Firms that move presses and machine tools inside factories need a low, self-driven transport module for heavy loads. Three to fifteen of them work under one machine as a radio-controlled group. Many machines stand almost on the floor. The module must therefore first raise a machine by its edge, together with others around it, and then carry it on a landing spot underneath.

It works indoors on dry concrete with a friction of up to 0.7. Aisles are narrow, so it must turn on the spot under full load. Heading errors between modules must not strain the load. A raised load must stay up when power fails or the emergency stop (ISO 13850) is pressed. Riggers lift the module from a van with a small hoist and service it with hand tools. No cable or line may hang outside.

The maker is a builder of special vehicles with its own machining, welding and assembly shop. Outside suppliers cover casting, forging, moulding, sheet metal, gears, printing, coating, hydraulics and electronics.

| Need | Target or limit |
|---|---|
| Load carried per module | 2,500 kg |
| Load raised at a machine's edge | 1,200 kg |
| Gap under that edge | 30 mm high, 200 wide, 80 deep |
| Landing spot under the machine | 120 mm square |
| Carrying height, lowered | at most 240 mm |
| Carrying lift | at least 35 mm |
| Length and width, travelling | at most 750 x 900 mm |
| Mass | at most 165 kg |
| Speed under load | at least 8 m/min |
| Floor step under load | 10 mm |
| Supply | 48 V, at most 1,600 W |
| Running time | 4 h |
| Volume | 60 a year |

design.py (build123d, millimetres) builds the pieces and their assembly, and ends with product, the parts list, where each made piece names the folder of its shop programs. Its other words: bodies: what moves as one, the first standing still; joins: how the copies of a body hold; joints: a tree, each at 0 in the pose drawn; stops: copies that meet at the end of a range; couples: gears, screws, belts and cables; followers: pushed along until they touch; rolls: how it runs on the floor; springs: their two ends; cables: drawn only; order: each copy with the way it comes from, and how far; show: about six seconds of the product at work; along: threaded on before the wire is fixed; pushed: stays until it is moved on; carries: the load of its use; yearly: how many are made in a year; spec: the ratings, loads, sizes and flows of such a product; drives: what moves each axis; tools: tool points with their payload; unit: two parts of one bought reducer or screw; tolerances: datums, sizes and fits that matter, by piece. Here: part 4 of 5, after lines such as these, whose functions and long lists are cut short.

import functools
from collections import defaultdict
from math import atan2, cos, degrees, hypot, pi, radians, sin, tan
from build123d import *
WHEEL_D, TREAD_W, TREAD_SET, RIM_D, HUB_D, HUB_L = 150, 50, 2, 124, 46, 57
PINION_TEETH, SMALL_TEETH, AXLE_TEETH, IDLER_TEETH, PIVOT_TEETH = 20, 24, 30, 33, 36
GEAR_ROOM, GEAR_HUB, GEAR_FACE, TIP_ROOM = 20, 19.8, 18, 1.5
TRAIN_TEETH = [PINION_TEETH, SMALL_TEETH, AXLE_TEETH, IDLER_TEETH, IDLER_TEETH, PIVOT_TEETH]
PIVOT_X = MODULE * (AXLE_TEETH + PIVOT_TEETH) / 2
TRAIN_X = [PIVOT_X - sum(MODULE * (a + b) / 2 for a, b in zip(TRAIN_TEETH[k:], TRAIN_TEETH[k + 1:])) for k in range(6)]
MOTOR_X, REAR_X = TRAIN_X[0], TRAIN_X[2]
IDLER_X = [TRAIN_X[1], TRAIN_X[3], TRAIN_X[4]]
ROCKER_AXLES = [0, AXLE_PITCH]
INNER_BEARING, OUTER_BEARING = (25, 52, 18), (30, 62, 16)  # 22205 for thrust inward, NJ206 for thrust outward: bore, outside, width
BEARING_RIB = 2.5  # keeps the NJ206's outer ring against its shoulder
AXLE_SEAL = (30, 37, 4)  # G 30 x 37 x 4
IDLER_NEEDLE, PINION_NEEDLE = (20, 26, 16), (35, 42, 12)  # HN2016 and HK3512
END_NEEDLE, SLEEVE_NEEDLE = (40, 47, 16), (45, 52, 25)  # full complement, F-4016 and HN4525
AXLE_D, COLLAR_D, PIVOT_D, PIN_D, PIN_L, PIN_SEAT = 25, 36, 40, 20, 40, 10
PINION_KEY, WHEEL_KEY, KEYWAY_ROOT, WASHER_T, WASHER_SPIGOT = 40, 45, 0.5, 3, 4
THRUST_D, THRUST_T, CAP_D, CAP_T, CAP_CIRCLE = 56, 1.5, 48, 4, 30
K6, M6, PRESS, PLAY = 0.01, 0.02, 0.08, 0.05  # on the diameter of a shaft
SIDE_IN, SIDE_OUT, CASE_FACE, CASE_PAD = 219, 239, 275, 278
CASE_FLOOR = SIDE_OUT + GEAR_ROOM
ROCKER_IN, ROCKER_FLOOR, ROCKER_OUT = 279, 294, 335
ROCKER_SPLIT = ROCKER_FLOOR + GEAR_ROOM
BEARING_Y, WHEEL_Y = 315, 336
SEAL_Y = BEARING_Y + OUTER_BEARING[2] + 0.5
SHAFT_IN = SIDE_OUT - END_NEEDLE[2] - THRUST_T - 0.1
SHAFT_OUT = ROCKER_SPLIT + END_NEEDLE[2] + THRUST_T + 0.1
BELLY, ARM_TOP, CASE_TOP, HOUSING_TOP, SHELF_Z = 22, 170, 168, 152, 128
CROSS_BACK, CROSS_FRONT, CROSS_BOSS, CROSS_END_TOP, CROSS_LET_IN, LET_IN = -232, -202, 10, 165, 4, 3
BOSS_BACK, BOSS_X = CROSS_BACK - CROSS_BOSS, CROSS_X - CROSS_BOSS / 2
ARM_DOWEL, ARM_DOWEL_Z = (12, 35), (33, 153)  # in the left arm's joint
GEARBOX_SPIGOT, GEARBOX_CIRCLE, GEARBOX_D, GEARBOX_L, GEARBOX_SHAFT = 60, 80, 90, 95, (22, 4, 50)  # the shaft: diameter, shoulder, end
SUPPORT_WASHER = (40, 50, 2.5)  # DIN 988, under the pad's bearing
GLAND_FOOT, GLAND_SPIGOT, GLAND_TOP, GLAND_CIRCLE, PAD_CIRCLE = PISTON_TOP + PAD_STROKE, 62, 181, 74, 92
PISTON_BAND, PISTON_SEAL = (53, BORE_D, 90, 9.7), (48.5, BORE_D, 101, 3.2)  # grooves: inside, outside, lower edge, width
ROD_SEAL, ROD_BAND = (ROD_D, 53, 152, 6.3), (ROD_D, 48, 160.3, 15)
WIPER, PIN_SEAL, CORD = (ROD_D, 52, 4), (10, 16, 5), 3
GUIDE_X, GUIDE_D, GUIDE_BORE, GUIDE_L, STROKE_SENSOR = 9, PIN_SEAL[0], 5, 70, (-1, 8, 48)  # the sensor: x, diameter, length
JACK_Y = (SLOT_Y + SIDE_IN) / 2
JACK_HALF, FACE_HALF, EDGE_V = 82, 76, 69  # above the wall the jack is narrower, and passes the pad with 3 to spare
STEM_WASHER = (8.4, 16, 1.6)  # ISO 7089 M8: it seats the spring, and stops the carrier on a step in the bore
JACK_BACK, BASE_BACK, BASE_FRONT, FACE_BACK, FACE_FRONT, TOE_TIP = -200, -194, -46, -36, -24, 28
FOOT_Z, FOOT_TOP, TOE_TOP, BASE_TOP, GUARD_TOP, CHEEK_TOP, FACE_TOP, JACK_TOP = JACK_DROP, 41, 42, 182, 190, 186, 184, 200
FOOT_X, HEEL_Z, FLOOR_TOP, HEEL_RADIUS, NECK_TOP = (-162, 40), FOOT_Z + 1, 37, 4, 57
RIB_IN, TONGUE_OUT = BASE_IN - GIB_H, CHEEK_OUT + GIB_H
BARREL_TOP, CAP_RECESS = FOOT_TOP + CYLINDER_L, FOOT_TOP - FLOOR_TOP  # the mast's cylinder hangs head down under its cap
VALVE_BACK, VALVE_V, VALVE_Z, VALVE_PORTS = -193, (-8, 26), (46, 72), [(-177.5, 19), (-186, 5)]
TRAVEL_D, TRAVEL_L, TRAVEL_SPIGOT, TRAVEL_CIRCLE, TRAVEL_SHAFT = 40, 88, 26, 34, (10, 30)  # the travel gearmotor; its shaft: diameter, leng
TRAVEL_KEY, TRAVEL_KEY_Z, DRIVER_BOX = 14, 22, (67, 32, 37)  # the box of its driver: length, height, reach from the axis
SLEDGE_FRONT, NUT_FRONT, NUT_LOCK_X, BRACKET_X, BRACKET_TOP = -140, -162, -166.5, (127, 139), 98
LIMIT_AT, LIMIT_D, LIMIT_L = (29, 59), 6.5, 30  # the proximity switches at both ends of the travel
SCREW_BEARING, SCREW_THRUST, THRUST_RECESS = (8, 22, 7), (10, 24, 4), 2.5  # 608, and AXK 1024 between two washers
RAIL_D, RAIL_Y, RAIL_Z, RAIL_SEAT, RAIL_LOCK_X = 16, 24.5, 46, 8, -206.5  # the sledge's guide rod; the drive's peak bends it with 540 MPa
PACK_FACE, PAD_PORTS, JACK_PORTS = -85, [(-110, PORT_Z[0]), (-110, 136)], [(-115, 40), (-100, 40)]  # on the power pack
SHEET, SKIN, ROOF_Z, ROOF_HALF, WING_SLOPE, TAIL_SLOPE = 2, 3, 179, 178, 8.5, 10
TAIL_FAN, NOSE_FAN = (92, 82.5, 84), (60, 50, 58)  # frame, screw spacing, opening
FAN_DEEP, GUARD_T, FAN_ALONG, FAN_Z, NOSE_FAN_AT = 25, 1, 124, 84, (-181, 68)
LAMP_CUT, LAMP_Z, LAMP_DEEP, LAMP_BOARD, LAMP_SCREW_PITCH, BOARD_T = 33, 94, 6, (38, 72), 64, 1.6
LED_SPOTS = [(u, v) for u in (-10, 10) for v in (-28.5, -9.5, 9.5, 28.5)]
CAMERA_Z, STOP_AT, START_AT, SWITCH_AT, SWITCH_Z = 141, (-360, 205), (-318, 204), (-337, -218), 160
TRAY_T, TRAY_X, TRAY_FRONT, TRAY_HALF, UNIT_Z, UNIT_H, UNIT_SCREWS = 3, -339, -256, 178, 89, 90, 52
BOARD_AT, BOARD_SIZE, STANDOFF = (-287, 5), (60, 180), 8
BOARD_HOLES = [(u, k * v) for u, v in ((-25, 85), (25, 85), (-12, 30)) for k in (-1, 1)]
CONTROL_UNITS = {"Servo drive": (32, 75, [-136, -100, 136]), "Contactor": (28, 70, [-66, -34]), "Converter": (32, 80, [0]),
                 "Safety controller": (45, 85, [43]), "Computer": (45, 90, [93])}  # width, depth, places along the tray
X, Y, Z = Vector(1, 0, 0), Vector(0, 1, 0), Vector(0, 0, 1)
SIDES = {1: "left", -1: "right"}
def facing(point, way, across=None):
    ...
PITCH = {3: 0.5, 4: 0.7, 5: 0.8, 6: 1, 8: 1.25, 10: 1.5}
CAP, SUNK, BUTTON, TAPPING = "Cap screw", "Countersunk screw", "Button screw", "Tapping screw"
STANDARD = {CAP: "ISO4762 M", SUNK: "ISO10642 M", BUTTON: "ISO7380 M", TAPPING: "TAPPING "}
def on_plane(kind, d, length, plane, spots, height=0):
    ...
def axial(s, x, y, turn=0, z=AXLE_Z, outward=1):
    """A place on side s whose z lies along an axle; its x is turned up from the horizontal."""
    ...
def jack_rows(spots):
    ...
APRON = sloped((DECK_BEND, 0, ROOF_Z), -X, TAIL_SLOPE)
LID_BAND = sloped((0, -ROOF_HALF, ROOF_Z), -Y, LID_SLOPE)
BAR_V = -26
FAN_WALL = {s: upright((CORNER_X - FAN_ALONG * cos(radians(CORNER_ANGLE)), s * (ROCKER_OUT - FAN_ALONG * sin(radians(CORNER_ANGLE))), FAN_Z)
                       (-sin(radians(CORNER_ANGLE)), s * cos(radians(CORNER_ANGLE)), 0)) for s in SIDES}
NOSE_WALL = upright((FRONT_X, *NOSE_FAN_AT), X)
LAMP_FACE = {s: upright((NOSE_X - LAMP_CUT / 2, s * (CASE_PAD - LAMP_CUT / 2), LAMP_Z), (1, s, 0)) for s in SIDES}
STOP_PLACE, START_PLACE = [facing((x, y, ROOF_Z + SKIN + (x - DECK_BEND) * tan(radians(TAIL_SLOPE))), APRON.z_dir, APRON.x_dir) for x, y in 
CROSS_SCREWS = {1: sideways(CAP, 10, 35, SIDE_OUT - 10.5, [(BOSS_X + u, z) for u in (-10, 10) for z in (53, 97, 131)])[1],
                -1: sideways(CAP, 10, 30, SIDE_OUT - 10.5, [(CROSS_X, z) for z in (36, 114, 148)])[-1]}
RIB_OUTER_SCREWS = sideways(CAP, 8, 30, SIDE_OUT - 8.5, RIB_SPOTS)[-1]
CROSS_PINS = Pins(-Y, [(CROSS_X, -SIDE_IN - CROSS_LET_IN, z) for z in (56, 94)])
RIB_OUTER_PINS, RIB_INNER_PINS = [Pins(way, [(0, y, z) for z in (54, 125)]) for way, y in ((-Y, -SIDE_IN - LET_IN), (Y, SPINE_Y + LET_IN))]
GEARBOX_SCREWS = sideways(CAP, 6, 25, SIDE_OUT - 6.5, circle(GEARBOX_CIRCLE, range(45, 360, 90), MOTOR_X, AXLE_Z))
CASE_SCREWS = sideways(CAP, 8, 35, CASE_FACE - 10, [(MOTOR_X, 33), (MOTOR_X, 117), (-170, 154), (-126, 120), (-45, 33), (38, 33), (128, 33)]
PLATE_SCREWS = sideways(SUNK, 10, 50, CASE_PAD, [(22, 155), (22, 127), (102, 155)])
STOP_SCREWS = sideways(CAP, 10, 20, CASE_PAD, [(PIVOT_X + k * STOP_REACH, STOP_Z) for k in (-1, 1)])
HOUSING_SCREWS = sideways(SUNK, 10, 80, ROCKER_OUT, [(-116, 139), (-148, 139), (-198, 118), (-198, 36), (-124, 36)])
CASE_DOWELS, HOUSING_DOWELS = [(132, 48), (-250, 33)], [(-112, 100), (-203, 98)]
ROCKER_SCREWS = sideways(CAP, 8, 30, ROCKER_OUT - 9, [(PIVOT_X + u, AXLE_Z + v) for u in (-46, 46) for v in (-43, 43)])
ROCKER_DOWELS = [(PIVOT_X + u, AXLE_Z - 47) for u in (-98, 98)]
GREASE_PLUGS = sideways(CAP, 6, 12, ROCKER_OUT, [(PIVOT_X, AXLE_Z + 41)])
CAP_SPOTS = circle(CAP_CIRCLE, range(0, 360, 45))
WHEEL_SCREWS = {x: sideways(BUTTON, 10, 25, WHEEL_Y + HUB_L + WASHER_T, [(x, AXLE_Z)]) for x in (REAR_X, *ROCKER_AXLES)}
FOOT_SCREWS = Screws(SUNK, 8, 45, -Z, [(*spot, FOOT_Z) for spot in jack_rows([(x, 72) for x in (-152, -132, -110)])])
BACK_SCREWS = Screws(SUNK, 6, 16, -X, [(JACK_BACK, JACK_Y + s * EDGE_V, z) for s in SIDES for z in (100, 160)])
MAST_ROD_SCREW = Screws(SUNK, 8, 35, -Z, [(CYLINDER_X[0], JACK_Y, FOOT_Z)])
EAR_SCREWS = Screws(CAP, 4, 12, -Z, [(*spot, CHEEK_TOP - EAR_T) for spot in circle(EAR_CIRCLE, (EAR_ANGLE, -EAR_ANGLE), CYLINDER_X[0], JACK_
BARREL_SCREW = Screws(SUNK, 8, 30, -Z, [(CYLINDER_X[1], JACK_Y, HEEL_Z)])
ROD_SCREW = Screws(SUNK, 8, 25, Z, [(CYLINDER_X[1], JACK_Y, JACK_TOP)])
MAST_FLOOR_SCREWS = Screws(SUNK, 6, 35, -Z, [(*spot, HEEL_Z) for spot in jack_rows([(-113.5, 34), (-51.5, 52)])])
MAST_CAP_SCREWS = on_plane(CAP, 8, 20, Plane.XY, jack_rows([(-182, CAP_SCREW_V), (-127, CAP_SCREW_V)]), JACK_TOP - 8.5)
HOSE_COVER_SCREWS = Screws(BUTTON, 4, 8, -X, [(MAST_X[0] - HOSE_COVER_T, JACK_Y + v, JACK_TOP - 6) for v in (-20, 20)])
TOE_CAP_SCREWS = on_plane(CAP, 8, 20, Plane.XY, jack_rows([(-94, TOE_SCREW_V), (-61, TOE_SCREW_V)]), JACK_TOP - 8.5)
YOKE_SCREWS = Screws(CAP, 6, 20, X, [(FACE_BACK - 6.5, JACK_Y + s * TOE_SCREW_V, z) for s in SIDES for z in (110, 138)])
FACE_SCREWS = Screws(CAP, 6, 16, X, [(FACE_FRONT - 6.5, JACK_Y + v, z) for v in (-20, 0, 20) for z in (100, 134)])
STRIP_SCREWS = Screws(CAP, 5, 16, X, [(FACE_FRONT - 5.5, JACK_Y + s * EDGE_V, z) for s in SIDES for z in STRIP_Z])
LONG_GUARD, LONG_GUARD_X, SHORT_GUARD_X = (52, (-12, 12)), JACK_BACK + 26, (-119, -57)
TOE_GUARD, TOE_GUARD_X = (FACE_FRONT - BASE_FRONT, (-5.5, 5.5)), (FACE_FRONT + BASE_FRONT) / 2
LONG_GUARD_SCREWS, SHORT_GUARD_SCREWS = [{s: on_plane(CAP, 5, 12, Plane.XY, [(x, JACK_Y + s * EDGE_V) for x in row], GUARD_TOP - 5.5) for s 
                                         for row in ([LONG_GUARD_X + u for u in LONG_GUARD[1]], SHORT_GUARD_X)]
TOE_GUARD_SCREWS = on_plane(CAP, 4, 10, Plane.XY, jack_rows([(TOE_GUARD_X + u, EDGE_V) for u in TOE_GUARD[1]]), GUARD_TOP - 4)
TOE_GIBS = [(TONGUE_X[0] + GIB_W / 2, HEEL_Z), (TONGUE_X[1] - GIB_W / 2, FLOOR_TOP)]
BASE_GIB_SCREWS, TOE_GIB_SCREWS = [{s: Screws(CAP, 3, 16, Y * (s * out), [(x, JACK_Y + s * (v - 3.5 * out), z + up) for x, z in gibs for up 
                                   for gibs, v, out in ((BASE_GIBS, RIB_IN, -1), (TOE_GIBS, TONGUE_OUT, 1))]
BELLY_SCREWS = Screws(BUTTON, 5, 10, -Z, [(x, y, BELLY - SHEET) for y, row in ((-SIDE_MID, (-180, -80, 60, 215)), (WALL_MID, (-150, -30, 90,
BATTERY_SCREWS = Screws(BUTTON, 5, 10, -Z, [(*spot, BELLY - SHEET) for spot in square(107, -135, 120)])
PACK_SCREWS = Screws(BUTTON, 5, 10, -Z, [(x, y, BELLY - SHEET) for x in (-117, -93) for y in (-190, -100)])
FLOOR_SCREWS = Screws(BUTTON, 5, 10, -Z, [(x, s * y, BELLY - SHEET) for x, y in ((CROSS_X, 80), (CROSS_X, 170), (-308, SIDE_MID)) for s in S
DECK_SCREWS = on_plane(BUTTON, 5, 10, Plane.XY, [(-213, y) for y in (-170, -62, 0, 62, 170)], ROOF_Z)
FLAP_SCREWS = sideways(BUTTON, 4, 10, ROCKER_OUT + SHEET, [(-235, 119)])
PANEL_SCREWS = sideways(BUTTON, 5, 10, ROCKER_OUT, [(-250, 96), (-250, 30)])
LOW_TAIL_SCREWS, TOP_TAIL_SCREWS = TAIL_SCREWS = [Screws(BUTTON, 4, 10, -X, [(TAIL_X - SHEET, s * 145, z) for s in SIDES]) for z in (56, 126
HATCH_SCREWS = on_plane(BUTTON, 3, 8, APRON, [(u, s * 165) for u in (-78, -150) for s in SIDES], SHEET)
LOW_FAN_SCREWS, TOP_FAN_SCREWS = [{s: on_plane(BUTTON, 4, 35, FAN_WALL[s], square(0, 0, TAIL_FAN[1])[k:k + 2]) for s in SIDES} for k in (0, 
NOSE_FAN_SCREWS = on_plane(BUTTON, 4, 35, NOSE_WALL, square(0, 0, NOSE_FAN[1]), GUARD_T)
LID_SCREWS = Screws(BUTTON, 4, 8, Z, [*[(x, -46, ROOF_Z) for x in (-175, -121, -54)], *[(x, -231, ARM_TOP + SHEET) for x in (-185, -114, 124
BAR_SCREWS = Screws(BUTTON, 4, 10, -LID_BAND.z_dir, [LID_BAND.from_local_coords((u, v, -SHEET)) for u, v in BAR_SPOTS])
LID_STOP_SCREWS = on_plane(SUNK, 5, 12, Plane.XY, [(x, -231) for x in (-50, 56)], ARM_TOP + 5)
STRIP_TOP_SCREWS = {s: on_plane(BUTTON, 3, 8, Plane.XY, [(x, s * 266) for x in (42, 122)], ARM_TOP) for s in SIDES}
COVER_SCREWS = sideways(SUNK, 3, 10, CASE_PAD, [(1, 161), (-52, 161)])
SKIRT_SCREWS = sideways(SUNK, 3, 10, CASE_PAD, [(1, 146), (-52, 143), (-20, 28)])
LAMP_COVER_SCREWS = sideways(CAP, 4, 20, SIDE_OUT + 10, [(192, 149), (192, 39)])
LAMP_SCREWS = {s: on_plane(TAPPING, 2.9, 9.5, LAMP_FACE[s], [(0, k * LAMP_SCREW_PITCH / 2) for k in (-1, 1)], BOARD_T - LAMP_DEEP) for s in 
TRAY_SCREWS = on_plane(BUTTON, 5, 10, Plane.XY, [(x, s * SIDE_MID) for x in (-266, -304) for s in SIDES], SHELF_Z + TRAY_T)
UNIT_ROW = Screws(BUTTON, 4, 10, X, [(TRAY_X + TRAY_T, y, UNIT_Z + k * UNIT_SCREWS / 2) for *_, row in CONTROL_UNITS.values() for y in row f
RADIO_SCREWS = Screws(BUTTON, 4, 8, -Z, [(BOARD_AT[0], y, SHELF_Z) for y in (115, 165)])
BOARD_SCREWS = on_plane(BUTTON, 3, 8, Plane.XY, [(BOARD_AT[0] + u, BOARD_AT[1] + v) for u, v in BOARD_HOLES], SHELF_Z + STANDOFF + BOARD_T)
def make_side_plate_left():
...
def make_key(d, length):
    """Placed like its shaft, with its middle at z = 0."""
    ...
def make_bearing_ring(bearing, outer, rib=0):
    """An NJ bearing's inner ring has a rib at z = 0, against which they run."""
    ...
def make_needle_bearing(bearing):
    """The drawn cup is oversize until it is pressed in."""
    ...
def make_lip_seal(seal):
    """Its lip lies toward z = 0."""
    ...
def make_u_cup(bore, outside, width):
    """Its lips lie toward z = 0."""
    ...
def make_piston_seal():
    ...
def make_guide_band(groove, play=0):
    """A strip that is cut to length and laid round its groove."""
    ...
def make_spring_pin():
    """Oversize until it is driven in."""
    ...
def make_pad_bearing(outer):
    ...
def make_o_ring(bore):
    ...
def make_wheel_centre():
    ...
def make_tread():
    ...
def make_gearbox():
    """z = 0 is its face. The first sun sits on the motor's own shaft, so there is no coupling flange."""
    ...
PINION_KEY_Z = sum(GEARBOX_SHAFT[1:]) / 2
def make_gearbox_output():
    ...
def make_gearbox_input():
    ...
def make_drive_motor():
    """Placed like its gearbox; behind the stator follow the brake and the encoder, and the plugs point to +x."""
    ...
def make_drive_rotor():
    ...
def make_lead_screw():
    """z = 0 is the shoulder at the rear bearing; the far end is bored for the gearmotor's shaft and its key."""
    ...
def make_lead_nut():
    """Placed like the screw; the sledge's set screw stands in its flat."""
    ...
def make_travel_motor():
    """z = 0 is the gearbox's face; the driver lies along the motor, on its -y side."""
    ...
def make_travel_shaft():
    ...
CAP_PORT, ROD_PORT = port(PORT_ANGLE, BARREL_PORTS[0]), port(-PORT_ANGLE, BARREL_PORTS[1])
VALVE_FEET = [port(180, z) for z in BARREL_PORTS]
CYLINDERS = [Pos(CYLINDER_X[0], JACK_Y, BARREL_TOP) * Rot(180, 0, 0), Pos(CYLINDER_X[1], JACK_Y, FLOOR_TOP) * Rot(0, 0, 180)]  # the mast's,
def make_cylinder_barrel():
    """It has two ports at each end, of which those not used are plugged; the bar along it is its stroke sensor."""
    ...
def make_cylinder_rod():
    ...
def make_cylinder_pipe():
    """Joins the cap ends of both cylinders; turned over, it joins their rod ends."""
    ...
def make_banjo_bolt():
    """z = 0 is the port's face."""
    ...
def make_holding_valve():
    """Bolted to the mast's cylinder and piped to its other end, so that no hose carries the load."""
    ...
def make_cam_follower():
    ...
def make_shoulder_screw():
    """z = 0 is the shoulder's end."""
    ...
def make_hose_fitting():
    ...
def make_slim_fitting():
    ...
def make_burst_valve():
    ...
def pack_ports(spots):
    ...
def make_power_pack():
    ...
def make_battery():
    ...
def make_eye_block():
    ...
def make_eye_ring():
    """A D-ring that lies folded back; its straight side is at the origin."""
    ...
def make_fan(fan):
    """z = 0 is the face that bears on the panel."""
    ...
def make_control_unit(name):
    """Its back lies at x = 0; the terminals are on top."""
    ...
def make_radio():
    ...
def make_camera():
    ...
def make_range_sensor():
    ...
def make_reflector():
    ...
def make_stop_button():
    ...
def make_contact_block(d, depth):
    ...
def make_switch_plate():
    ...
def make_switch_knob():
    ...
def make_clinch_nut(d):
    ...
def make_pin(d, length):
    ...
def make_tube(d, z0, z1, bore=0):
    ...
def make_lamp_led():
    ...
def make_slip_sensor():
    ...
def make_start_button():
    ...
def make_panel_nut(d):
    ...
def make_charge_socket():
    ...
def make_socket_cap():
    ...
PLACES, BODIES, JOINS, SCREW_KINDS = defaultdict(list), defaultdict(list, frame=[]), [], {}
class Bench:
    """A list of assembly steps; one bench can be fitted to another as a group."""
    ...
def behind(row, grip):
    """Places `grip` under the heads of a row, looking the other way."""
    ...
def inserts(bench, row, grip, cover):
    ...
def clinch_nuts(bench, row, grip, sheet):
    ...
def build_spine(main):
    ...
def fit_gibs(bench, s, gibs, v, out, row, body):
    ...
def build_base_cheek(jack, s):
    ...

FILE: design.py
def build_jack(main):
    toe = Bench("toe stage")
    toe.put("Toe yoke", body="toe")
    for s, side in SIDES.items():
        toe.put(f"Toe cheek {side}", X * -15, body="toe")
        fit_gibs(toe, s, TOE_GIBS, TONGUE_OUT, 1, TOE_GIB_SCREWS[s], "toe")
    toe.screw(YOKE_SCREWS, body="toe")
    toe.put("Toe plate", X * 15, body="toe")
    toe.put("Wear strip", X * -10, [facing((BASE_FRONT, JACK_Y + s * EDGE_V, 0), X, Z) for s in SIDES], "toe")
    toe.put("Toe cap", Z * 10, body="toe")
    toe.put("Toe guard", Z * 10, [Pos(x, y, FACE_TOP) for x, y in jack_rows([(TOE_GUARD_X, EDGE_V)])], "toe")
    toe.screw(STRIP_SCREWS, FACE_SCREWS, TOE_CAP_SCREWS, TOE_GUARD_SCREWS, body="toe")

    # Both cylinders ride on the mast, and are piped before its cheeks go on.
    mast = Bench("mast")
    mast.put("Mast cap", body="mast")
    COPY["mast cylinder"] = mast.unit(Z * -10, CYLINDERS[0], ("Cylinder barrel", "mast"), ("Cylinder rod", "jack"))
    mast.screw(EAR_SCREWS, body="mast")

    def banjo_bolts(*faces):
        for face in faces:
            mast.put("Banjo bolt", Plane(face).z_dir * 15, [face], "mast")

    mast.put("Holding valve", X * -10, body="mast")
    banjo_bolts(*[CYLINDERS[0] * foot for foot in VALVE_FEET])
    mast.put("Hose fitting", Z * 12, [Pos(x, JACK_Y + v, VALVE_Z[1]) for x, v in VALVE_PORTS], "mast")
    over = Pos(0, 2 * JACK_Y, BARREL_TOP + FLOOR_TOP) * Rot(180, 0, 0)
    for place, face in ((Location(), CAP_PORT), (over, ROD_PORT)):
        mast.put("Cylinder pipe", X * 15, [place], "mast")
        banjo_bolts(CYLINDERS[0] * face)
    COPY["toe cylinder"] = mast.unit(X * 40, CYLINDERS[1], ("Cylinder barrel", "mast"), ("Cylinder rod", "toe"))
    banjo_bolts(CYLINDERS[1] * CAP_PORT, CYLINDERS[1] * ROD_PORT)
    mast.put("Mast floor", Z * -10, body="mast")
    for s, side in SIDES.items():
        mast.put(f"Mast cheek {side}", Y * (45 * s), body="mast")
    mast.screw(MAST_CAP_SCREWS, MAST_FLOOR_SCREWS, BARREL_SCREW, body="mast")
    mast.put("Hose cover", X * -30, body="mast")
    mast.screw(HOSE_COVER_SCREWS, body="mast")
    mast.fit(toe, Z * 190)
    mast.screw(ROD_SCREW, body="toe")

    jack = Bench("jack")
    jack.put("Jack foot", body="jack")
    for s in SIDES:
        build_base_cheek(jack, s)
    jack.screw(FOOT_SCREWS, body="jack")
    jack.fit(mast, Z * 190)
    jack.put("Jack back", X * -10, body="jack")
    jack.put("Long guard", Z * 25, [Pos(x, y, BASE_TOP) for x, y in jack_rows([(LONG_GUARD_X, EDGE_V)])], "jack")
    jack.screw(MAST_ROD_SCREW, BACK_SCREWS, *LONG_GUARD_SCREWS.values(), body="jack")
    main.fit(jack, Y * 200)  # later it lifts out at the end of its tracks, once its hoses and lead are off


def meshed(teeth):
    """How far each of a row of gears is turned so that teeth meet gaps."""
    turns, tooth_ahead = [], True
    for count in teeth:
        turns.append(0 if tooth_ahead else 180 / count)
        following = teeth[len(turns)] if len(turns) < len(teeth) else 0
        tooth_ahead = tooth_ahead == bool(following % 2)
    return turns


TRAIN = ["pinion", "small idler", "drive", "first idler", "second idler", "pivot shaft"]
TRAIN_TURN = meshed(TRAIN_TEETH)
TRAIN_TURN[0] += 90  # the motor's plugs point up
ROCKER_TURN = 180 / AXLE_TEETH * (not TRAIN_TURN[-1])
GEAR_PLAY = (GEAR_ROOM - GEAR_HUB) / 2
MESHES, WHEELS, SPRINGS, COPY = [], [], [], {}


def bearing(bench, piece, way, place, fixed, turning):
    """Puts a bearing onto its shaft; returns the inner ring, which is pressed on."""
    return bench.unit(way, place, (f"{piece} outer", fixed), (f"{piece} inner", turning))[1]


def build_axle(main, s, piece, x, start, turn, body, fixed):
    """An axle takes its gear and both bearings under the press; later the outer rings slide into their seats."""
    bench = Bench(f"{body} axle")
    shaft = bench.put(piece, None, [axial(s, x, start, turn)], body)
    JOINS.append([bearing(bench, "Outer bearing", Y * (80 * s), axial(s, x, BEARING_Y), fixed, body), shaft, "press"])
    place = axial(s, x, CASE_FLOOR - GEAR_PLAY, turn, outward=-1) if x == REAR_X else axial(s, x, ROCKER_FLOOR + GEAR_PLAY, turn)
    wheel = bench.put("Axle gear", Y * (-40 * s), [place], body)
    JOINS.append([bearing(bench, "Inner bearing", Y * (-20 * s), axial(s, x, start), fixed, body), shaft, "press"])
    main.fit(bench, Y * (50 * s))
    return wheel


def fit_key(bench, piece, place, body, then=None):
    out = Plane(place).x_dir * 8
    bench.put(piece, [out, then] if then else out, [place], body)


def fit_cap(bench, s, y, outward, washer_body, body):
    way, place = Y * (15 * s * outward), axial(s, PIVOT_X, y, TRAIN_TURN[-1], outward=outward)
    bench.put("Thrust washer", way, [place * Pos(0, 0, -THRUST_T - 0.1)], washer_body)
    bench.put("Pivot cap", way, [place], body)
    bench.screw(on_plane(SUNK, 4, 10, Plane(place), CAP_SPOTS, CAP_T), body=body)

def build_side(main, s):
    side, out = SIDES[s], Y * s
    pinion, small, rear, first, second, pivot = bodies = [f"{side} {name}" for name in TRAIN]
    rocker, rotor, front_bodies = f"{side} rocker", f"{side} rotor", [f"{side} middle wheel", f"{side} front wheel"]

    bench = Bench(f"{side} side plate")
    plate = bench.put(f"Side plate {side}")
    bench.put("End needle bearing", out * 20, [axial(s, PIVOT_X, SIDE_OUT - END_NEEDLE[2])], join="press", onto=plate)
    bench.put("Idler pin", out * 20, [axial(s, x, SIDE_OUT - PIN_SEAT) for x in IDLER_X])
    bench.put("Dowel 8x20", out * 15, [axial(s, x, SIDE_OUT - 10, z=z) for x, z in CASE_DOWELS])
    in_case = [axial(s, x, SIDE_OUT + GEAR_PLAY, turn) for x, turn in zip(TRAIN_X, TRAIN_TURN)]
    shaft = Bench(pivot)
    shaft.put("Pivot shaft", None, [axial(s, PIVOT_X, SHAFT_IN, TRAIN_TURN[-1])], pivot)
    gears = {pivot: shaft.put("Pivot gear", out * -45, in_case[-1:], pivot)}
    bench.fit(shaft, out * 25)
    fit_cap(bench, s, SHAFT_IN, -1, "frame", pivot)
    flange = axial(s, MOTOR_X, SIDE_IN, TRAIN_TURN[0])
    _, carrier, sun, *motor = bench.unit(out * -60, flange, ("Gearbox", "frame"), ("Gearbox output", pinion), ("Gearbox input", rotor), ("Drive motor", "frame"), ("Drive rotor", rotor))
    bench.screw(GEARBOX_SCREWS[s])
    COPY[f"{side} motor"], COPY[f"{side} gearbox"] = motor, [sun, carrier]
    main.fit(bench, out * 240)
    if s > 0:
        for z in ARM_DOWEL_Z:  # their holes are reamed through both plates together
            dowel = main.put("Dowel 12x35", out * 40, [axial(s, BOSS_X, SIDE_OUT - ARM_DOWEL[1], z=z)], join="press", onto=plate)
            JOINS.append([dowel, "Cross plate-1", "press"])
    else:
        main.screw(RIB_OUTER_SCREWS)
        main.pin(RIB_OUTER_PINS, "Side plate right", "Rib")
        main.pin(CROSS_PINS, "Side plate right", "Cross plate")
    main.screw(CROSS_SCREWS[s])

    fit_key(main, "Pinion key", flange * Pos(0, 0, PINION_KEY_Z), pinion, out * 50)
    gears[pinion] = main.put("Pinion", out * 55, in_case[:1], pinion)
    gears[rear] = build_axle(main, s, "Rear axle", REAR_X, REAR_AXLE_Y, TRAIN_TURN[2], rear, "frame")
    for piece, body in (("Small idler", small), ("Idler", first), ("Idler", second)):
        bench, place = Bench(body), in_case[bodies.index(body)]
        gears[body] = bench.put(piece, None, [place], body)
        bench.put("Idler needle bearing", out * 25, [place * Pos(0, 0, (GEAR_HUB - IDLER_NEEDLE[2]) / 2)], body, "press", gears[body])
        main.fit(bench, out * 40)
    for follower, driver in ((1, 2), (0, 1), (3, 2), (4, 3), (5, 4)):
        MESHES.append((bodies[follower], bodies[driver], -TRAIN_TEETH[driver] / TRAIN_TEETH[follower], gears[bodies[follower]], gears[bodies[driver]]))

    bench = Bench(f"{side} gear case")
    case = bench.put(f"Gear case {side}")
    bench.put("Pivot bush", out * 25, [axial(s, PIVOT_X, CASE_FLOOR)], join="press", onto=case)
    bench.put("Dowel 8x20", out * 15, [axial(s, x, CASE_FACE - 10, z=z) for x, z in HOUSING_DOWELS])
    bench.put("Pinion needle bearing", out * -40, [axial(s, MOTOR_X, CASE_FLOOR + 0.5)], join="press", onto=case)
    main.fit(bench, out * 170)
    main.screw(CASE_SCREWS[s], PLATE_SCREWS[s])
    COPY[f"{side} stops"] = main.screw(STOP_SCREWS[s])
    housing = main.put(f"Rear housing {side}", out * 130)
    main.screw(HOUSING_SCREWS[s])
    main.put("Axle seal", out * 65, [axial(s, REAR_X, SEAL_Y)], join="press", onto=housing)

    main.put(f"Skirt {side}", out * 70)
    bench, face = Bench(f"{side} lamp"), LAMP_FACE[s].offset(-LAMP_DEEP)
    bench.put(f"Lamp cover {side}")
    lamp = Bench(f"{side} lamp board")
    board = lamp.put("Lamp board", None, [face.location])
    lamp.put("Lamp LED", face.z_dir * 10, [face.location * Pos(u, v, BOARD_T) for u, v in LED_SPOTS], join="solder", onto=board)
    bench.fit(lamp, face.z_dir * 20)
    bench.screw(LAMP_SCREWS[s])
    main.fit(bench, out * 50)
    main.screw(SKIRT_SCREWS[s], LAMP_COVER_SCREWS[s])

    over = Location() if s > 0 else Pos(2 * PIVOT_X, 0, 0) * Rot(0, 0, 180)
    bench = Bench(f"{side} rocker case")
    COPY[rocker] = case = bench.put("Rocker case", None, [over], rocker)
    sleeve = bench.put("Pivot sleeve", out * 65, [axial(s, PIVOT_X, CASE_FLOOR)], rocker, "press", case)
    bench.put("Sleeve needle bearing", out * -35, [axial(s, PIVOT_X, CASE_FLOOR + 1)], rocker, "press", sleeve)
    bench.put("Dowel 5x16", out * 15, [axial(s, x, ROCKER_SPLIT - 8, z=z) for x, z in ROCKER_DOWELS], rocker)
    main.fit(bench, out * 80)
    centre = main.put("Pivot gear", out * 45, [axial(s, PIVOT_X, ROCKER_FLOOR + GEAR_PLAY, TRAIN_TURN[-1])], pivot)
    for x, body in zip(ROCKER_AXLES, front_bodies):
        wheel = build_axle(main, s, "Front axle", x, FRONT_AXLE_Y, ROCKER_TURN, body, rocker)
        MESHES.append((body, pivot, -PIVOT_TEETH / AXLE_TEETH, wheel, centre))
    bench = Bench(f"{side} rocker cover")
    cover = bench.put("Rocker cover", None, [over], rocker)
    bench.put("End needle bearing", out * -20, [axial(s, PIVOT_X, ROCKER_SPLIT)], rocker, "press", cover)
    main.fit(bench, out * 90)
    main.screw(ROCKER_SCREWS[s], GREASE_PLUGS[s], body=rocker)
    main.put("Axle seal", out * 65, [axial(s, x, SEAL_Y) for x in ROCKER_AXLES], rocker, "press", cover)
    fit_cap(main, s, SHAFT_OUT, 1, rocker, pivot)


def build_inside(main):
    bay = Bench("belly")
    bay.put("Belly plate")
    bay.put("Battery", Z * 20)
    bay.put("Power pack", Z * 20)
    bay.put("Hose fitting", Y * 12, pack_ports(PAD_PORTS))
    bay.put("Slim fitting", Y * 12, pack_ports(JACK_PORTS))
    bay.screw(BATTERY_SCREWS, PACK_SCREWS)
    main.fit(bay, Z * -170)
    main.screw(BELLY_SCREWS)

    controls = Bench("controls")
    tray = controls.put("Tray")
    controls.put("Standoff", Z * -12, [Pos(BOARD_AT[0] + u, BOARD_AT[1] + v, SHELF_Z) for u, v in BOARD_HOLES], join="press", onto=tray)
    for name, (*_, row) in CONTROL_UNITS.items():
        controls.put(name, X * -10, [Pos(TRAY_X, y, UNIT_Z) for y in row])
    controls.put("Radio", Z * 10)
    controls.put("Interface board", Z * 10, [Pos(*BOARD_AT, SHELF_Z + STANDOFF)])
    controls.screw(UNIT_ROW, RADIO_SCREWS, BOARD_SCREWS)
    main.fit(controls, Z * 150)
    main.screw(TRAY_SCREWS)


def build_covers(main):
    floor = Bench("tail floor")
    clinch_nuts(floor, LOW_TAIL_SCREWS, 3 * SHEET, floor.put("Tail floor"))
    main.fit(floor, Z * -60)
    main.screw(FLOOR_SCREWS)
    for s, side in SIDES.items():
        bench, wall = Bench(f"{side} corner"), FAN_WALL[s]
        bench.put(f"Corner panel {side}")
        bench.put("Fan guard", wall.z_dir * -60, [wall.offset(-SHEET - GUARD_T).location])
        bench.put("Tail fan", wall.z_dir * -60, [wall.offset(-SHEET - GUARD_T).location])
        bench.screw(LOW_FAN_SCREWS[s])
        bench.put("Lock nut M4", wall.z_dir * -12, behind(LOW_FAN_SCREWS[s], FAN_GRIP))
        main.fit(bench, wall.z_dir * 120)
        main.screw(PANEL_SCREWS[s])
    roof = Bench("deck")
    deck = roof.put("Deck")
    clinch_nuts(roof, TOP_TAIL_SCREWS, 3 * SHEET, deck)
    clinch_nuts(roof, HATCH_SCREWS, 2 * SHEET, deck)
    roof.put("Antenna window", APRON.z_dir * -80, join="glue", onto=deck)
    main.fit(roof, Z * 100)
    main.put("Tail panel", X * -10)
    main.put("Hatch", Z * 20)
    main.screw(DECK_SCREWS, *FLAP_SCREWS.values(), *TAIL_SCREWS, HATCH_SCREWS)
    for s, side in SIDES.items():
        bench = Bench(f"{side} tail cover")
        cover = bench.put(f"Tail cover {side}")
        inserts(bench, TOP_FAN_SCREWS[s], FAN_GRIP, cover)
        if s > 0:
            for place, front, back in ((STOP_PLACE, "Stop button", "Stop contacts"), (START_PLACE, "Start button", "Start button nut")):
                bench.put(front, APRON.z_dir * 25, [place])
                bench.put(back, APRON.z_dir * -70, [place * Pos(0, 0, -SKIN)])
        else:
            bench.unit(Z * 30, Pos(*SWITCH_AT, SWITCH_Z), ("Switch plate", "frame"), ("Switch knob", "frame"))
            bench.put("Switch contacts", Z * -70, [Pos(*SWITCH_AT, SWITCH_Z - SKIN)])
        main.fit(bench, Z * 100)
        main.put(f"Side cover {side}", Z * 40)
        main.put("Arm strip", Z * 10, [Location() if s > 0 else Pos(0, 0, CASE_TOP + ARM_TOP) * Rot(180, 0, 0)])
        main.screw(TOP_FAN_SCREWS[s], COVER_SCREWS[s], STRIP_TOP_SCREWS[s])

    top = Bench("lid")
    lid = top.put("Lid")
    top.put("Lid bar", LID_BAND.z_dir * 15, [LID_BAND.location * Pos(0, BAR_V, 0)])
    top.put("Lid corner", Y * -60, join="glue", onto=lid)
    top.put("Nose grille", X * 10, [NOSE_WALL.location])
    top.put("Nose fan", Z * -80, [NOSE_WALL.offset(-SHEET).location])
    top.screw(BAR_SCREWS, NOSE_FAN_SCREWS)
    top.put("Lock nut M4", X * -12, behind(NOSE_FAN_SCREWS, FAN_GRIP))
    main.fit(top, Z * 170)
    main.put("Lid stop", Z * 15)
    main.screw(LID_SCREWS, LID_STOP_SCREWS)


def build_wheels(main):
    for s, side in SIDES.items():
        for x, name, start, turn in ((REAR_X, "drive", REAR_AXLE_Y, TRAIN_TURN[2]), (ROCKER_AXLES[0], "middle wheel", FRONT_AXLE_Y, ROCKER_TURN),
                                     (ROCKER_AXLES[1], "front wheel", FRONT_AXLE_Y, ROCKER_TURN)):
            body = f"{side} {name}"
            fit_key(main, "Wheel key", axial(s, x, start + wheel_key(start), turn), body)
            _, tread = main.unit(Y * (70 * s), axial(s, x, WHEEL_Y, turn), ("Wheel centre", body), ("Tread", body))
            main.put("Wheel washer", Y * (10 * s), [axial(s, x, WHEEL_Y + HUB_L)], body)
            main.screw(WHEEL_SCREWS[x][s], body=body)
            WHEELS.append([body, tread])


def copies(piece, shape=None):
    shape = shape or make_screw(*SCREW_KINDS[piece])
    return [place * shape for place in PLACES[piece]]


MAIN = Bench()
build_spine(MAIN)
build_jack(MAIN)
build_side(MAIN, -1)
build_side(MAIN, 1)
build_inside(MAIN)
build_covers(MAIN)
build_wheels(MAIN)

if __name__ == "__main__":
    assembly = Compound(children=[
        *copies("Cross plate", make_cross_plate()),  # Cross plate
        *copies("Screw bearing outer", make_bearing_ring(SCREW_BEARING, True)),  # Screw bearing outer
        *copies("Screw bearing inner", make_bearing_ring(SCREW_BEARING, False)),  # Screw bearing inner
        *copies("Lead screw", make_lead_screw()),  # Lead screw
        *copies("Lead nut", make_lead_nut()),  # Lead nut
        *copies("Guide rod", make_pin(RAIL_D - 0.03, BRACKET_X[0] - CROSS_FRONT + 2 * RAIL_SEAT)),  # Guide rod
        *copies("Sledge", make_sledge()),  # Sledge
        *copies("Track wall", make_track_wall()),  # Track wall
        *copies("Pad cylinder", make_pad_cylinder()),  # Pad cylinder
        *copies("Guide pin", make_tube(GUIDE_D - 0.03, 0, GUIDE_L, GUIDE_BORE)),  # Guide pin
        *copies("Ram", make_ram()),  # Ram
        *copies("Piston seal", make_piston_seal()),  # Piston seal
        *copies("Piston band", make_guide_band(PISTON_BAND, PLAY)),  # Piston band
        *copies("Pin seal", make_u_cup(*PIN_SEAL)),  # Pin seal
        *copies("Stroke sensor", make_pin(*STROKE_SENSOR[1:])),  # Stroke sensor
        *copies("Gland", make_gland()),  # Gland
        *copies("Gland seal", make_o_ring(GLAND_SPIGOT - 2 * CORD)),  # Gland seal
        *copies("Rod seal", make_u_cup(*ROD_SEAL[:2], ROD_SEAL[3] - 0.5)),  # Rod seal
        *copies("Rod band", make_guide_band(ROD_BAND)),  # Rod band
        *copies("Wiper", make_lip_seal(WIPER)),  # Wiper
        *copies("Support washer", make_tube(SUPPORT_WASHER[1], 0, SUPPORT_WASHER[2], SUPPORT_WASHER[0] + 0.1)),  # Support washer
        *copies("Pad ring", make_pad_ring()),  # Pad ring
        *copies("Pad bearing outer", make_pad_bearing(True)),  # Pad bearing outer
        *copies("Pad bearing inner", make_pad_bearing(False)),  # Pad bearing inner
        *copies("Pad plate", make_pad_plate()),  # Pad plate
        *copies("Sensor ring", make_sensor_ring()),  # Sensor ring
        *copies("Slip sensor", make_slip_sensor()),  # Slip sensor
        *copies("Burst valve", make_burst_valve()),  # Burst valve
        *copies("Hose fitting", make_hose_fitting()),  # Hose fitting
        *copies("Slim fitting", make_slim_fitting()),  # Slim fitting
        *copies("Channel cover", make_channel_cover()),  # Channel cover
        *copies("Socket cover", make_socket_cover()),  # Socket cover
        *copies("Charge socket", make_charge_socket()),  # Charge socket
        *copies("Socket cap", make_socket_cap()),  # Socket cap
        *copies("Socket nut", make_panel_nut(22)),  # Socket nut
        *copies("Limit switch", make_pin(LIMIT_D, LIMIT_L)),  # Limit switch
        *copies("Motor bracket", make_motor_bracket()),  # Motor bracket
        *copies("Travel motor", make_travel_motor()),  # Travel motor
        *copies("Travel shaft", make_travel_shaft()),  # Travel shaft
        *copies("Travel key", make_key(TRAVEL_SHAFT[0], TRAVEL_KEY)),  # Travel key
        *copies("Screw thrust bearing", make_tube(SCREW_THRUST[1], 0, SCREW_THRUST[2], SCREW_THRUST[0] + 0.05)),  # Screw thrust bearing
        *copies("Set screw", make_set_screw(4, 6)),  # Set screw
        *copies("Ring plate", make_ring_plate()),  # Ring plate
        *copies("Eye block", make_eye_block()),  # Eye block
        *copies("Eye ring", make_eye_ring()),  # Eye ring
        *copies("Spine", make_spine()),  # Spine
        *copies("Rib", make_rib()),  # Rib
        *copies("Spring pin", make_spring_pin()),  # Spring pin
        *copies("Dowel 8x20", make_pin(8, 20)),  # Dowel 8x20
        *copies("Dowel 12x35", make_pin(ARM_DOWEL[0] + M6, ARM_DOWEL[1])),  # Dowel 12x35
        *copies("Camera nose", make_camera_nose()),  # Camera nose
        *copies("Insert M4", make_tube(5, -6, 0, 4)),  # Insert M4
        *copies("Camera", make_camera()),  # Camera
        *copies("Range sensor", make_range_sensor()),  # Range sensor
        *copies("Reflector", make_reflector()),  # Reflector
        *copies("Toe plate", make_toe_plate()),  # Toe plate
        *copies("Toe yoke", make_toe_yoke()),  # Toe yoke
        *copies("Toe guard", make_toe_guard()),  # Toe guard
        *copies("Gib", make_gib()),  # Gib
        *copies("Wear strip", make_wear_strip()),  # Wear strip
        *copies("Toe cheek left", make_toe_cheek_left()),  # Toe cheek left
        *copies("Toe cheek right", make_toe_cheek_right()),  # Toe cheek right
        *copies("Toe cap", make_toe_cap()),  # Toe cap
        *copies("Mast floor", make_mast_floor()),  # Mast floor
        *copies("Mast cheek left", make_mast_cheek_left()),  # Mast cheek left
        *copies("Mast cheek right", make_mast_cheek_right()),  # Mast cheek right
        *copies("Cylinder barrel", make_cylinder_barrel()),  # Cylinder barrel
        *copies("Cylinder rod", make_cylinder_rod()),  # Cylinder rod
        *copies("Jack foot", make_jack_foot()),  # Jack foot
        *copies("Base cheek left", make_base_cheek_left()),  # Base cheek left
        *copies("Base cheek right", make_base_cheek_right()),  # Base cheek right
        *copies("Roller carrier left", make_roller_carrier_left()),  # Roller carrier left
        *copies("Roller carrier right", make_roller_carrier_right()),  # Roller carrier right
        *copies("Carrier spring", make_carrier_spring()),  # Carrier spring
        *copies("Stop washer", make_tube(STEM_WASHER[1], 0, STEM_WASHER[2], STEM_WASHER[0])),  # Stop washer
        *copies("Shoulder screw", make_shoulder_screw()),  # Shoulder screw
        *copies("Jack back", make_jack_back()),  # Jack back
        *copies("Runner", make_runner()),  # Runner
        *copies("Holding valve", make_holding_valve()),  # Holding valve
        *copies("Cylinder pipe", make_cylinder_pipe()),  # Cylinder pipe
        *copies("Banjo bolt", make_banjo_bolt()),  # Banjo bolt
        *copies("Mast cap", make_mast_cap()),  # Mast cap
        *copies("Hose cover", make_hose_cover()),  # Hose cover
        *copies("Long guard", make_long_guard()),  # Long guard
        *copies("Short guard", make_short_guard()),  # Short guard
        *copies("Cam follower", make_cam_follower()),  # Cam follower
        *copies("Side plate right", make_side_plate_right()),  # Side plate right
        *copies("Inner bearing outer", make_bearing_ring(INNER_BEARING, True)),  # Inner bearing outer
        *copies("Inner bearing inner", make_bearing_ring(INNER_BEARING, False)),  # Inner bearing inner
        *copies("End needle bearing", make_needle_bearing(END_NEEDLE)),  # End needle bearing
        *copies("Idler pin", make_pin(PIN_D, PIN_L)),  # Idler pin
        *copies("Pivot shaft", make_pivot_shaft()),  # Pivot shaft
        *copies("Thrust washer", make_thrust_washer()),  # Thrust washer
        *copies("Pivot cap", make_pivot_cap()),  # Pivot cap
        *copies("Gearbox", make_gearbox()),  # Gearbox
        *copies("Gearbox output", make_gearbox_output()),  # Gearbox output
        *copies("Gearbox input", make_gearbox_input()),  # Gearbox input
        *copies("Drive motor", make_drive_motor()),  # Drive motor
        *copies("Drive rotor", make_drive_rotor()),  # Drive rotor
        *copies("Pinion key", make_key(GEARBOX_SHAFT[0], PINION_KEY)),  # Pinion key
        *copies("Pinion", make_pinion()),  # Pinion
        *copies("Rear axle", make_rear_axle()),  # Rear axle
        *copies("Axle gear", make_axle_gear()),  # Axle gear
        *copies("Pivot gear", make_pivot_gear()),  # Pivot gear
        *copies("Small idler", make_small_idler()),  # Small idler
        *copies("Idler needle bearing", make_needle_bearing(IDLER_NEEDLE)),  # Idler needle bearing
        *copies("Idler", make_idler()),  # Idler
        *copies("Gear case right", make_gear_case_right()),  # Gear case right
        *copies("Pivot bush", make_pivot_bush()),  # Pivot bush
        *copies("Pinion needle bearing", make_needle_bearing(PINION_NEEDLE)),  # Pinion needle bearing
        *copies("Rear housing right", make_rear_housing_right()),  # Rear housing right
        *copies("Outer bearing outer", make_bearing_ring(OUTER_BEARING, True, BEARING_RIB)),  # Outer bearing outer
        *copies("Outer bearing inner", make_bearing_ring(OUTER_BEARING, False, BEARING_RIB)),  # Outer bearing inner
        *copies("Axle seal", make_lip_seal(AXLE_SEAL)),  # Axle seal
        *copies("Skirt right", make_skirt_right()),  # Skirt right
        *copies("Lamp cover right", make_lamp_cover_right()),  # Lamp cover right
        *copies("Lamp board", make_lamp_board()),  # Lamp board
        *copies("Lamp LED", make_lamp_led()),  # Lamp LED
        *copies("Rocker case", make_rocker_case()),  # Rocker case
        *copies("Pivot sleeve", make_pivot_sleeve()),  # Pivot sleeve
        *copies("Sleeve needle bearing", make_needle_bearing(SLEEVE_NEEDLE)),  # Sleeve needle bearing
        *copies("Dowel 5x16", make_pin(5, 16)),  # Dowel 5x16
        *copies("Front axle", make_front_axle()),  # Front axle
        *copies("Rocker cover", make_rocker_cover()),  # Rocker cover
        *copies("Side plate left", make_side_plate_left()),  # Side plate left
        *copies("Gear case left", make_gear_case_left()),  # Gear case left
        *copies("Rear housing left", make_rear_housing_left()),  # Rear housing left
        *copies("Skirt left", make_skirt_left()),  # Skirt left
        *copies("Lamp cover left", make_lamp_cover_left()),  # Lamp cover left
        *copies("Belly plate", make_belly_plate()),  # Belly plate
        *copies("Battery", make_battery()),  # Battery
        *copies("Power pack", make_power_pack()),  # Power pack
        *copies("Tray", make_tray()),  # Tray
        *copies("Standoff", make_tube(4.2, 0, STANDOFF, 3)),  # Standoff
        *copies("Servo drive", make_control_unit("Servo drive")),  # Servo drive
        *copies("Contactor", make_control_unit("Contactor")),  # Contactor
        *copies("Converter", make_control_unit("Converter")),  # Converter
        *copies("Safety controller", make_control_unit("Safety controller")),  # Safety controller
        *copies("Computer", make_control_unit("Computer")),  # Computer
        *copies("Radio", make_radio()),  # Radio
        *copies("Interface board", make_interface_board()),  # Interface board
        *copies("Tail floor", make_tail_floor()),  # Tail floor
        *copies("Corner panel left", make_corner_panel_left()),  # Corner panel left
        *copies("Fan guard", make_fan_guard()),  # Fan guard
        *copies("Tail fan", make_fan(TAIL_FAN)),  # Tail fan
        *copies("Lock nut M4", make_lock_nut()),  # Lock nut M4
        *copies("Corner panel right", make_corner_panel_right()),  # Corner panel right
        *copies("Deck", make_deck()),  # Deck
        *copies("Clinch nut M3", make_clinch_nut(3)),  # Clinch nut M3
        *copies("Clinch nut M4", make_clinch_nut(4)),  # Clinch nut M4
        *copies("Antenna window", make_antenna_window()),  # Antenna window
        *copies("Tail panel", make_tail_panel()),  # Tail panel
        *copies("Hatch", make_hatch()),  # Hatch
        *copies("Tail cover left", make_tail_cover_left()),  # Tail cover left
        *copies("Stop button", make_stop_button()),  # Stop button
        *copies("Stop contacts", make_contact_block(30, 24)),  # Stop contacts
        *copies("Start button", make_start_button()),  # Start button
        *copies("Start button nut", make_panel_nut(16)),  # Start button nut
        *copies("Side cover left", make_side_cover_left()),  # Side cover left
        *copies("Arm strip", make_arm_strip()),  # Arm strip
        *copies("Tail cover right", make_tail_cover_right()),  # Tail cover right
        *copies("Switch plate", make_switch_plate()),  # Switch plate
        *copies("Switch knob", make_switch_knob()),  # Switch knob
        *copies("Switch contacts", make_contact_block(30, 33)),  # Switch contacts
        *copies("Side cover right", make_side_cover_right()),  # Side cover right
        *copies("Lid", make_lid()),  # Lid
        *copies("Lid bar", make_lid_bar()),  # Lid bar
        *copies("Lid corner", make_lid_corner()),  # Lid corner
        *copies("Nose grille", make_nose_grille()),  # Nose grille
        *copies("Nose fan", make_fan(NOSE_FAN)),  # Nose fan
        *copies("Lid stop", make_lid_stop()),  # Lid stop
        *copies("Wheel key", make_key(AXLE_D, WHEEL_KEY)),  # Wheel key
        *copies("Wheel centre", make_wheel_centre()),  # Wheel centre
        *copies("Tread", make_tread()),  # Tread
        *copies("Wheel washer", make_wheel_washer()),  # Wheel washer
        *copies("Button screw M3x8"),  # Button screw M3x8
        *copies("Button screw M4x8"),  # Button screw M4x8
        *copies("Button screw M4x10"),  # Button screw M4x10
        *copies("Button screw M4x35"),  # Button screw M4x35
        *copies("Button screw M5x10"),  # Button screw M5x10
        *copies("Button screw M10x25"),  # Button screw M10x25
        *copies("Cap screw M3x12"),  # Cap screw M3x12
        *copies("Cap screw M3x16"),  # Cap screw M3x16
        *copies("Cap screw M4x10"),  # Cap screw M4x10
        *copies("Cap screw M4x12"),  # Cap screw M4x12
        *copies("Cap screw M4x20"),  # Cap screw M4x20
        *copies("Cap screw M5x12"),  # Cap screw M5x12
        *copies("Cap screw M5x16"),  # Cap screw M5x16
        *copies("Cap screw M6x12"),  # Cap screw M6x12
        *copies("Cap screw M6x16"),  # Cap screw M6x16
        *copies("Cap screw M6x20"),  # Cap screw M6x20
        *copies("Cap screw M6x25"),  # Cap screw M6x25
        *copies("Cap screw M8x20"),  # Cap screw M8x20
        *copies("Cap screw M8x30"),  # Cap screw M8x30
        *copies("Cap screw M8x35"),  # Cap screw M8x35
        *copies("Cap screw M10x20"),  # Cap screw M10x20
        *copies("Cap screw M10x25"),  # Cap screw M10x25
        *copies("Cap screw M10x30"),  # Cap screw M10x30

        *copies("Cap screw M10x35"),  # Cap screw M10x35
        *copies("Countersunk screw M3x10"),  # Countersunk screw M3x10
        *copies("Countersunk screw M4x10"),  # Countersunk screw M4x10
        *copies("Countersunk screw M4x20"),  # Countersunk screw M4x20
        *copies("Countersunk screw M5x12"),  # Countersunk screw M5x12
        *copies("Countersunk screw M5x16"),  # Countersunk screw M5x16
        *copies("Countersunk screw M6x16"),  # Countersunk screw M6x16
        *copies("Countersunk screw M6x20"),  # Countersunk screw M6x20
        *copies("Countersunk screw M6x25"),  # Countersunk screw M6x25
        *copies("Countersunk screw M6x35"),  # Countersunk screw M6x35
        *copies("Countersunk screw M8x25"),  # Countersunk screw M8x25
        *copies("Countersunk screw M8x30"),  # Countersunk screw M8x30
        *copies("Countersunk screw M8x35"),  # Countersunk screw M8x35
        *copies("Countersunk screw M8x45"),  # Countersunk screw M8x45
        *copies("Countersunk screw M10x50"),  # Countersunk screw M10x50
        *copies("Countersunk screw M10x80"),  # Countersunk screw M10x80
        *copies("Tapping screw 2.9x9.5"),  # Tapping screw 2.9x9.5
    ])


# ================================================================ the product
ORANGE, DARK, GREY, BLACK = "#f47a16 paint", "#3c4046 paint", "#8d9096 paint", "#17181b paint"
STEEL, ALLOY, SHAFT_STEEL, BRONZE, SHEET_STEEL, SHEET_ALLOY = "structural steel S355", "aluminium 7075-T6", "alloy steel 42CrMo4", "phosphor bronze", "steel DC01", "aluminium 5052-H32"
GEARMOTOR = "servo gearmotor 48 V 750 W 3000 rpm 2.4 N m with brake and encoder, three-stage planetary gearbox size 90, 100:1, 180 N m rated, 230 peak"
TRAVEL_GEARMOTOR = ("brushless servo gearmotor 48 V 120 W 7800 rpm 0.15 N m with encoder and built-in driver with safe torque off, "
                    "two-stage planetary gearbox size 40, 26:1, 3.1 N m rated, 7 peak")


def made(material, finish, *names):
    """A name that ends in * stands for a left and a right piece."""
    names = [each for name in names for each in ([f"{name[:-1]} {side}" for side in SIDES.values()] if name[-1] == "*" else [name])]
    return {name: {"folder": name.lower().replace(" ", "_"), "material": material, "finish": finish} for name in names}


def bought(name, finish, material, **parts):
    """The parts of one bought unit, each with its grams."""
    return {part.replace("_", " "): {"bought": name, "finish": finish, "material": material, "grams": grams} for part, grams in parts.items()}


def thread(d, start, end, male=False, pitch=None):
    return {"male": male, "d": d, "pitch": pitch or PITCH[d], "from": start, "to": end}


def port_threads(faces, d, depth):
    return [thread(d, tuple(face.position), tuple((face * Pos(0, 0, -depth)).position), pitch=1) for face in faces]


PIECES = {
    **made(STEEL, "blackened steel", "Track wall"),
    **made(STEEL, "#66686b phosphated steel", "Side plate left", "Long guard", "Short guard", "Toe guard"),
    **made(SHAFT_STEEL, "#66686b phosphated steel", "Mast cap", "Toe cap"),
    **made(ALLOY, "dark grey anodised aluminium", "Side plate right", "Cross plate", "Jack back", "Gear case*", "Rear housing*", "Spine", "Rib", "Ring plate", "Pad cylinder", "Motor bracket"),
    **made(ALLOY, "black anodised aluminium", "Rocker cover", "Base cheek*", "Roller carrier*"),
    **made("spring steel", "steel", "Carrier spring"),
    **made("steel C45", "blackened steel", "Rocker case", "Gland", "Pad plate", "Pivot cap"),
    **made("steel C45", "zinc steel", "Pad ring", "Sensor ring", "Wheel washer"),
    **made(SHAFT_STEEL, "steel", "Rear axle", "Front axle", "Pivot sleeve"),
    **made(SHAFT_STEEL, "chrome", "Ram"),
    **made("bearing steel 100Cr6", "steel", "Pivot shaft"),
    **made("case-hardening steel 16MnCr5", "steel", *GEARS),
    **made(SHAFT_STEEL, "blackened steel", "Jack foot", "Mast cheek*", "Mast floor", "Toe cheek*", "Toe yoke", "Toe plate"),
    **made(BRONZE, "bronze", "Pivot bush", "Thrust washer", "Sledge", "Wear strip", "Gib"),
    **made("acetal (POM)", "black plastic", "Runner"),
    **made(SHEET_ALLOY, "aluminium", "Lid", "Tray", "Arm strip"),
    **made("aluminium 6061-T6", "aluminium", "Lid bar"),
    **made(SHEET_ALLOY, ORANGE, "Hatch"),
    **made(SHEET_ALLOY, DARK, "Deck", "Tail floor", "Belly plate"),
    **made(SHEET_ALLOY, GREY, "Corner panel*", "Tail panel"),
    **made(SHEET_STEEL, BLACK, "Fan guard", "Nose grille", "Channel cover", "Socket cover", "Hose cover"),
    **made("PA12", ORANGE, "Side cover*", "Skirt*", "Lamp cover*", "Tail cover*", "Camera nose", "Lid corner", "Lid stop", "Antenna window"),
    **made("FR4", "black plastic", "Lamp board"),
    **made("FR4", "green plastic", "Interface board"),
    **{name: {"bought": f"{STANDARD[kind]}{d}x{length}", "finish": "blackened steel" if kind == CAP else "zinc steel"} for name, (kind, d, length) in SCREW_KINDS.items()},
    **{name: {"bought": size} for name, size in {
        "Screw bearing outer": "BEARING 608", "Screw bearing inner": "BEARING 608", "Gland seal": "ORING 56x3",
        "Set screw": "ISO4026 M4x6", "Insert M4": "INSERT M4x6", "Standoff": "STANDOFF M3x8", "Lock nut M4": "ISO10511 M4", "Stop washer": "ISO7089 M8",
        "Clinch nut M3": "CLINCH M3", "Clinch nut M4": "CLINCH M4"}.items()},
    **bought("spherical roller bearing 22205 E 25 x 52 x 18", "steel", "bearing steel 100Cr6", Inner_bearing_outer=120, Inner_bearing_inner=55),
    **bought("cylindrical roller bearing NJ206 E 30 x 62 x 16", "steel", "bearing steel 100Cr6", Outer_bearing_outer=150, Outer_bearing_inner=55),
    **bought("shaft lip seal G 30 x 37 x 4, NBR", "black rubber", "rubber", Axle_seal=3),
    **bought("spherical roller bearing 22208 E 40 x 80 x 23, packed with grease", "steel", "bearing steel 100Cr6", Pad_bearing_outer=270, Pad_bearing_inner=250),
    **bought("full-complement needle bearing F-4016 40 x 47 x 16", "steel", "bearing steel 100Cr6", End_needle_bearing=48),
    **bought("full-complement needle bearing HN4525 45 x 52 x 25", "steel", "bearing steel 100Cr6", Sleeve_needle_bearing=85),
    **bought("support washer DIN 988 SS 40 x 50 x 2.5, hardened", "steel", "spring steel", Support_washer=14),
    **bought("hard-chromed hollow shaft 10 f7 x 5 x 70", "chrome", "hardened shaft steel", Guide_pin=32),
    **bought("double-acting piston seal 56 x 48.5 x 3.2, polyurethane on NBR", "black rubber", "rubber NBR", Piston_seal=3),
    **bought("rod seal U-cup 45 x 53 x 5.8, NBR", "black rubber", "rubber NBR", Rod_seal=4),
    **bought("rod seal U-cup 10 x 16 x 5, NBR", "black rubber", "rubber NBR", Pin_seal=1),
    **bought("metal-cased wiper 45 x 52 x 4, NBR", "black rubber", "rubber NBR", Wiper=6),
    **bought("guide band 9.5 x 1.5 for a 56 bore, fabric laminate", "#7a5a3a plastic", "phenolic laminate", Piston_band=3),
    **bought("guide band 14.8 x 1.5 for a 45 rod, fabric laminate", "#7a5a3a plastic", "phenolic laminate", Rod_band=4),
    **bought("needle bearing HK3512", "steel", "bearing steel 100Cr6", Pinion_needle_bearing=27),
    **bought("needle thrust bearing AXK 1024 with two washers, 10 x 24 x 4", "steel", "bearing steel 100Cr6", Screw_thrust_bearing=9),
    **bought("hardened and ground shaft 16 f7 x 345", "steel", "hardened shaft steel", Guide_rod=544),
    **bought("spring pin ISO 8752 8 x 20", "blackened steel", "spring steel", Spring_pin=5),
    **bought("full-complement needle bearing HN2016 20 x 26 x 16", "steel", "bearing steel 100Cr6", Idler_needle_bearing=20),
    **bought("hardened dowel pin ISO 8734 20 x 40", "steel", "bearing steel 100Cr6", Idler_pin=98),
    **bought("hardened dowel pin ISO 8734 12 x 35", "steel", "bearing steel 100Cr6", Dowel_12x35=31),
    **bought("hardened dowel pin ISO 8734 8 x 20", "steel", "bearing steel 100Cr6", Dowel_8x20=8),
    **bought("hardened dowel pin ISO 8734 5 x 16", "steel", "bearing steel 100Cr6", Dowel_5x16=2.5),
    **bought("parallel key DIN 6885 A 3 x 3 x 14", "steel", SHAFT_STEEL, Travel_key=1),
    **bought("parallel key DIN 6885 A 6 x 6 x 40", "steel", SHAFT_STEEL, Pinion_key=11),
    **bought("parallel key DIN 6885 A 8 x 7 x 45", "steel", SHAFT_STEEL, Wheel_key=19),
    **bought("drive wheel 150 x 50, cast polyurethane on iron, bore 25 with keyway", "#b9bcc2 paint", "cast iron", Wheel_centre=1900),
    **bought("drive wheel 150 x 50, cast polyurethane on iron, bore 25 with keyway", "#c99a45 plastic", "TPU", Tread=330),
    **bought(GEARMOTOR, "black paint", "steel C45", Gearbox=2300, Gearbox_output=900, Gearbox_input=300),
    **bought(GEARMOTOR, "black paint", "aluminium 6061-T6", Drive_motor=2100, Drive_rotor=700),
    **bought(TRAVEL_GEARMOTOR, "steel", "steel C45", Travel_motor=680, Travel_shaft=55),
    **bought("lead screw Tr12 x 3 with bronze nut and coupling hub", "steel", "steel C45", Lead_screw=270, Lead_nut=70),
    **bought("double-acting hydraulic cylinder 40/25 x 105, 200 bar, two ports at each end, with 24 V stroke sensor", "steel", "steel C45", Cylinder_barrel=930, Cylinder_rod=580),
    **bought("cylinder-mounted load-holding valve 250 bar, pilot-operated, with banjo pipe", "zinc steel", "steel C45", Holding_valve=170),
    **bought("steel pipe 5 x 1 with two banjo eyes, 315 bar", "zinc steel", "steel C45", Cylinder_pipe=20),
    **bought("banjo bolt M8 x 1", "zinc steel", "steel C45", Banjo_bolt=7),
    **bought("hose-burst valve M10 x 1, closes at 1.5 l/min", "zinc steel", "steel C45", Burst_valve=26),
    **bought("slim hydraulic hose fitting M6, DN 2", "zinc steel", "steel C45", Slim_fitting=6),
    **bought("shoulder screw 8 f9 x 70, M6, like ISO 7379", "blackened steel", SHAFT_STEEL, Shoulder_screw=35),
    **bought("cam follower KR16", "steel", "bearing steel 100Cr6", Cam_follower=19),
    **bought("hydraulic hose fitting M10 x 1, DN 2", "zinc steel", "steel C45", Hose_fitting=11),
    **bought("reversible hydraulic power pack 48 V 400 W with tank, motor encoder, pressure sensor, relief valves and three 24 V seat valves", "aluminium", "aluminium 6061-T6", Power_pack=5200),
    **bought("lithium-ion battery pack 48 V 20 Ah in a case with four M5 feet, with protection, thermistor, 50 A fuse, and a charge port with 10 A fuse and blocking diode", "black plastic", "ABS", Battery=5800),
    **bought("folding load ring M10, 0.5 t", "zinc steel", "steel C45", Eye_block=200),
    **bought("folding load ring M10, 0.5 t", "#c8141e paint", "steel C45", Eye_ring=170),
    **bought("servo driver 48 V 30 A with safe torque off and brake output", "black paint", "aluminium 6061-T6", Servo_drive=280),
    **bought("DC contactor 48 V 60 A with auxiliary make contact 6 A, coil 24 V", "grey plastic", "PA6", Contactor=220),
    **bought("DC converter 48 V to 24 V 150 W", "aluminium", "aluminium 6061-T6", Converter=300),
    **bought("safety controller 24 V", "yellow plastic", "PC", Safety_controller=250),
    **bought("vision computer 24 V 15 W", "black paint", "aluminium 6061-T6", Computer=400),
    **bought("safety radio module 24 V 2.4 GHz with antenna", "grey plastic", "ABS", Radio=90),
    **bought("camera 29 x 29 with lens, 24 V", "black paint", "aluminium 6061-T6", Camera=80),
    **bought("laser distance sensor 24 V", "black plastic", "ABS", Range_sensor=45),
    **bought("optical slip and angle sensor 24 V", "black plastic", "ABS", Slip_sensor=20),
    **bought("reflector 38 x 84", "white plastic", "acrylic", Reflector=8),
    **bought("LED 10 mm green 20 mA", "#35ff6a plastic", "acrylic", Lamp_LED=1),
    **bought("inductive position sensor 8 x 48, 40 mm range, 24 V", "black plastic", "PA6", Stroke_sensor=6),
    **bought("inductive proximity switch 6.5 x 30 for all metals, 24 V PNP", "stainless steel", "stainless steel 303", Limit_switch=6),
    **bought("fan 92 x 25, 24 V 3 W", "black plastic", "PBT-GF30", Tail_fan=90),
    **bought("fan 60 x 25, 24 V 2 W", "black plastic", "PBT-GF30", Nose_fan=55),
    **bought("emergency stop button 22 mm, two break contacts", "#d0141e plastic", "PA6", Stop_button=25),
    **bought("contact block for the 22 mm stop button", "black plastic", "PA6", Stop_contacts=20),
    **bought("start push button 16 mm, 24 V", "stainless steel", "stainless steel 304", Start_button=18),
    **bought("panel nut M16 x 1", "steel", "brass C360", Start_button_nut=3),
    **bought("charge socket 22 mm, 48 V 10 A", "black plastic", "PA6", Charge_socket=20),
    **bought("sealing cap for the 22 mm charge socket, NBR", "black rubber", "rubber NBR", Socket_cap=3),
    **bought("panel nut M22 x 1", "black plastic", "PA6", Socket_nut=2),
    **bought("main switch 22 mm, 48 V 63 A", "#f2cf1d plastic", "PA6", Switch_plate=15),
    **bought("main switch 22 mm, 48 V 63 A", "#d0141e plastic", "PA6", Switch_knob=15),
    **bought("contact block for the main switch, 63 A", "black plastic", "PA6", Switch_contacts=45),
}
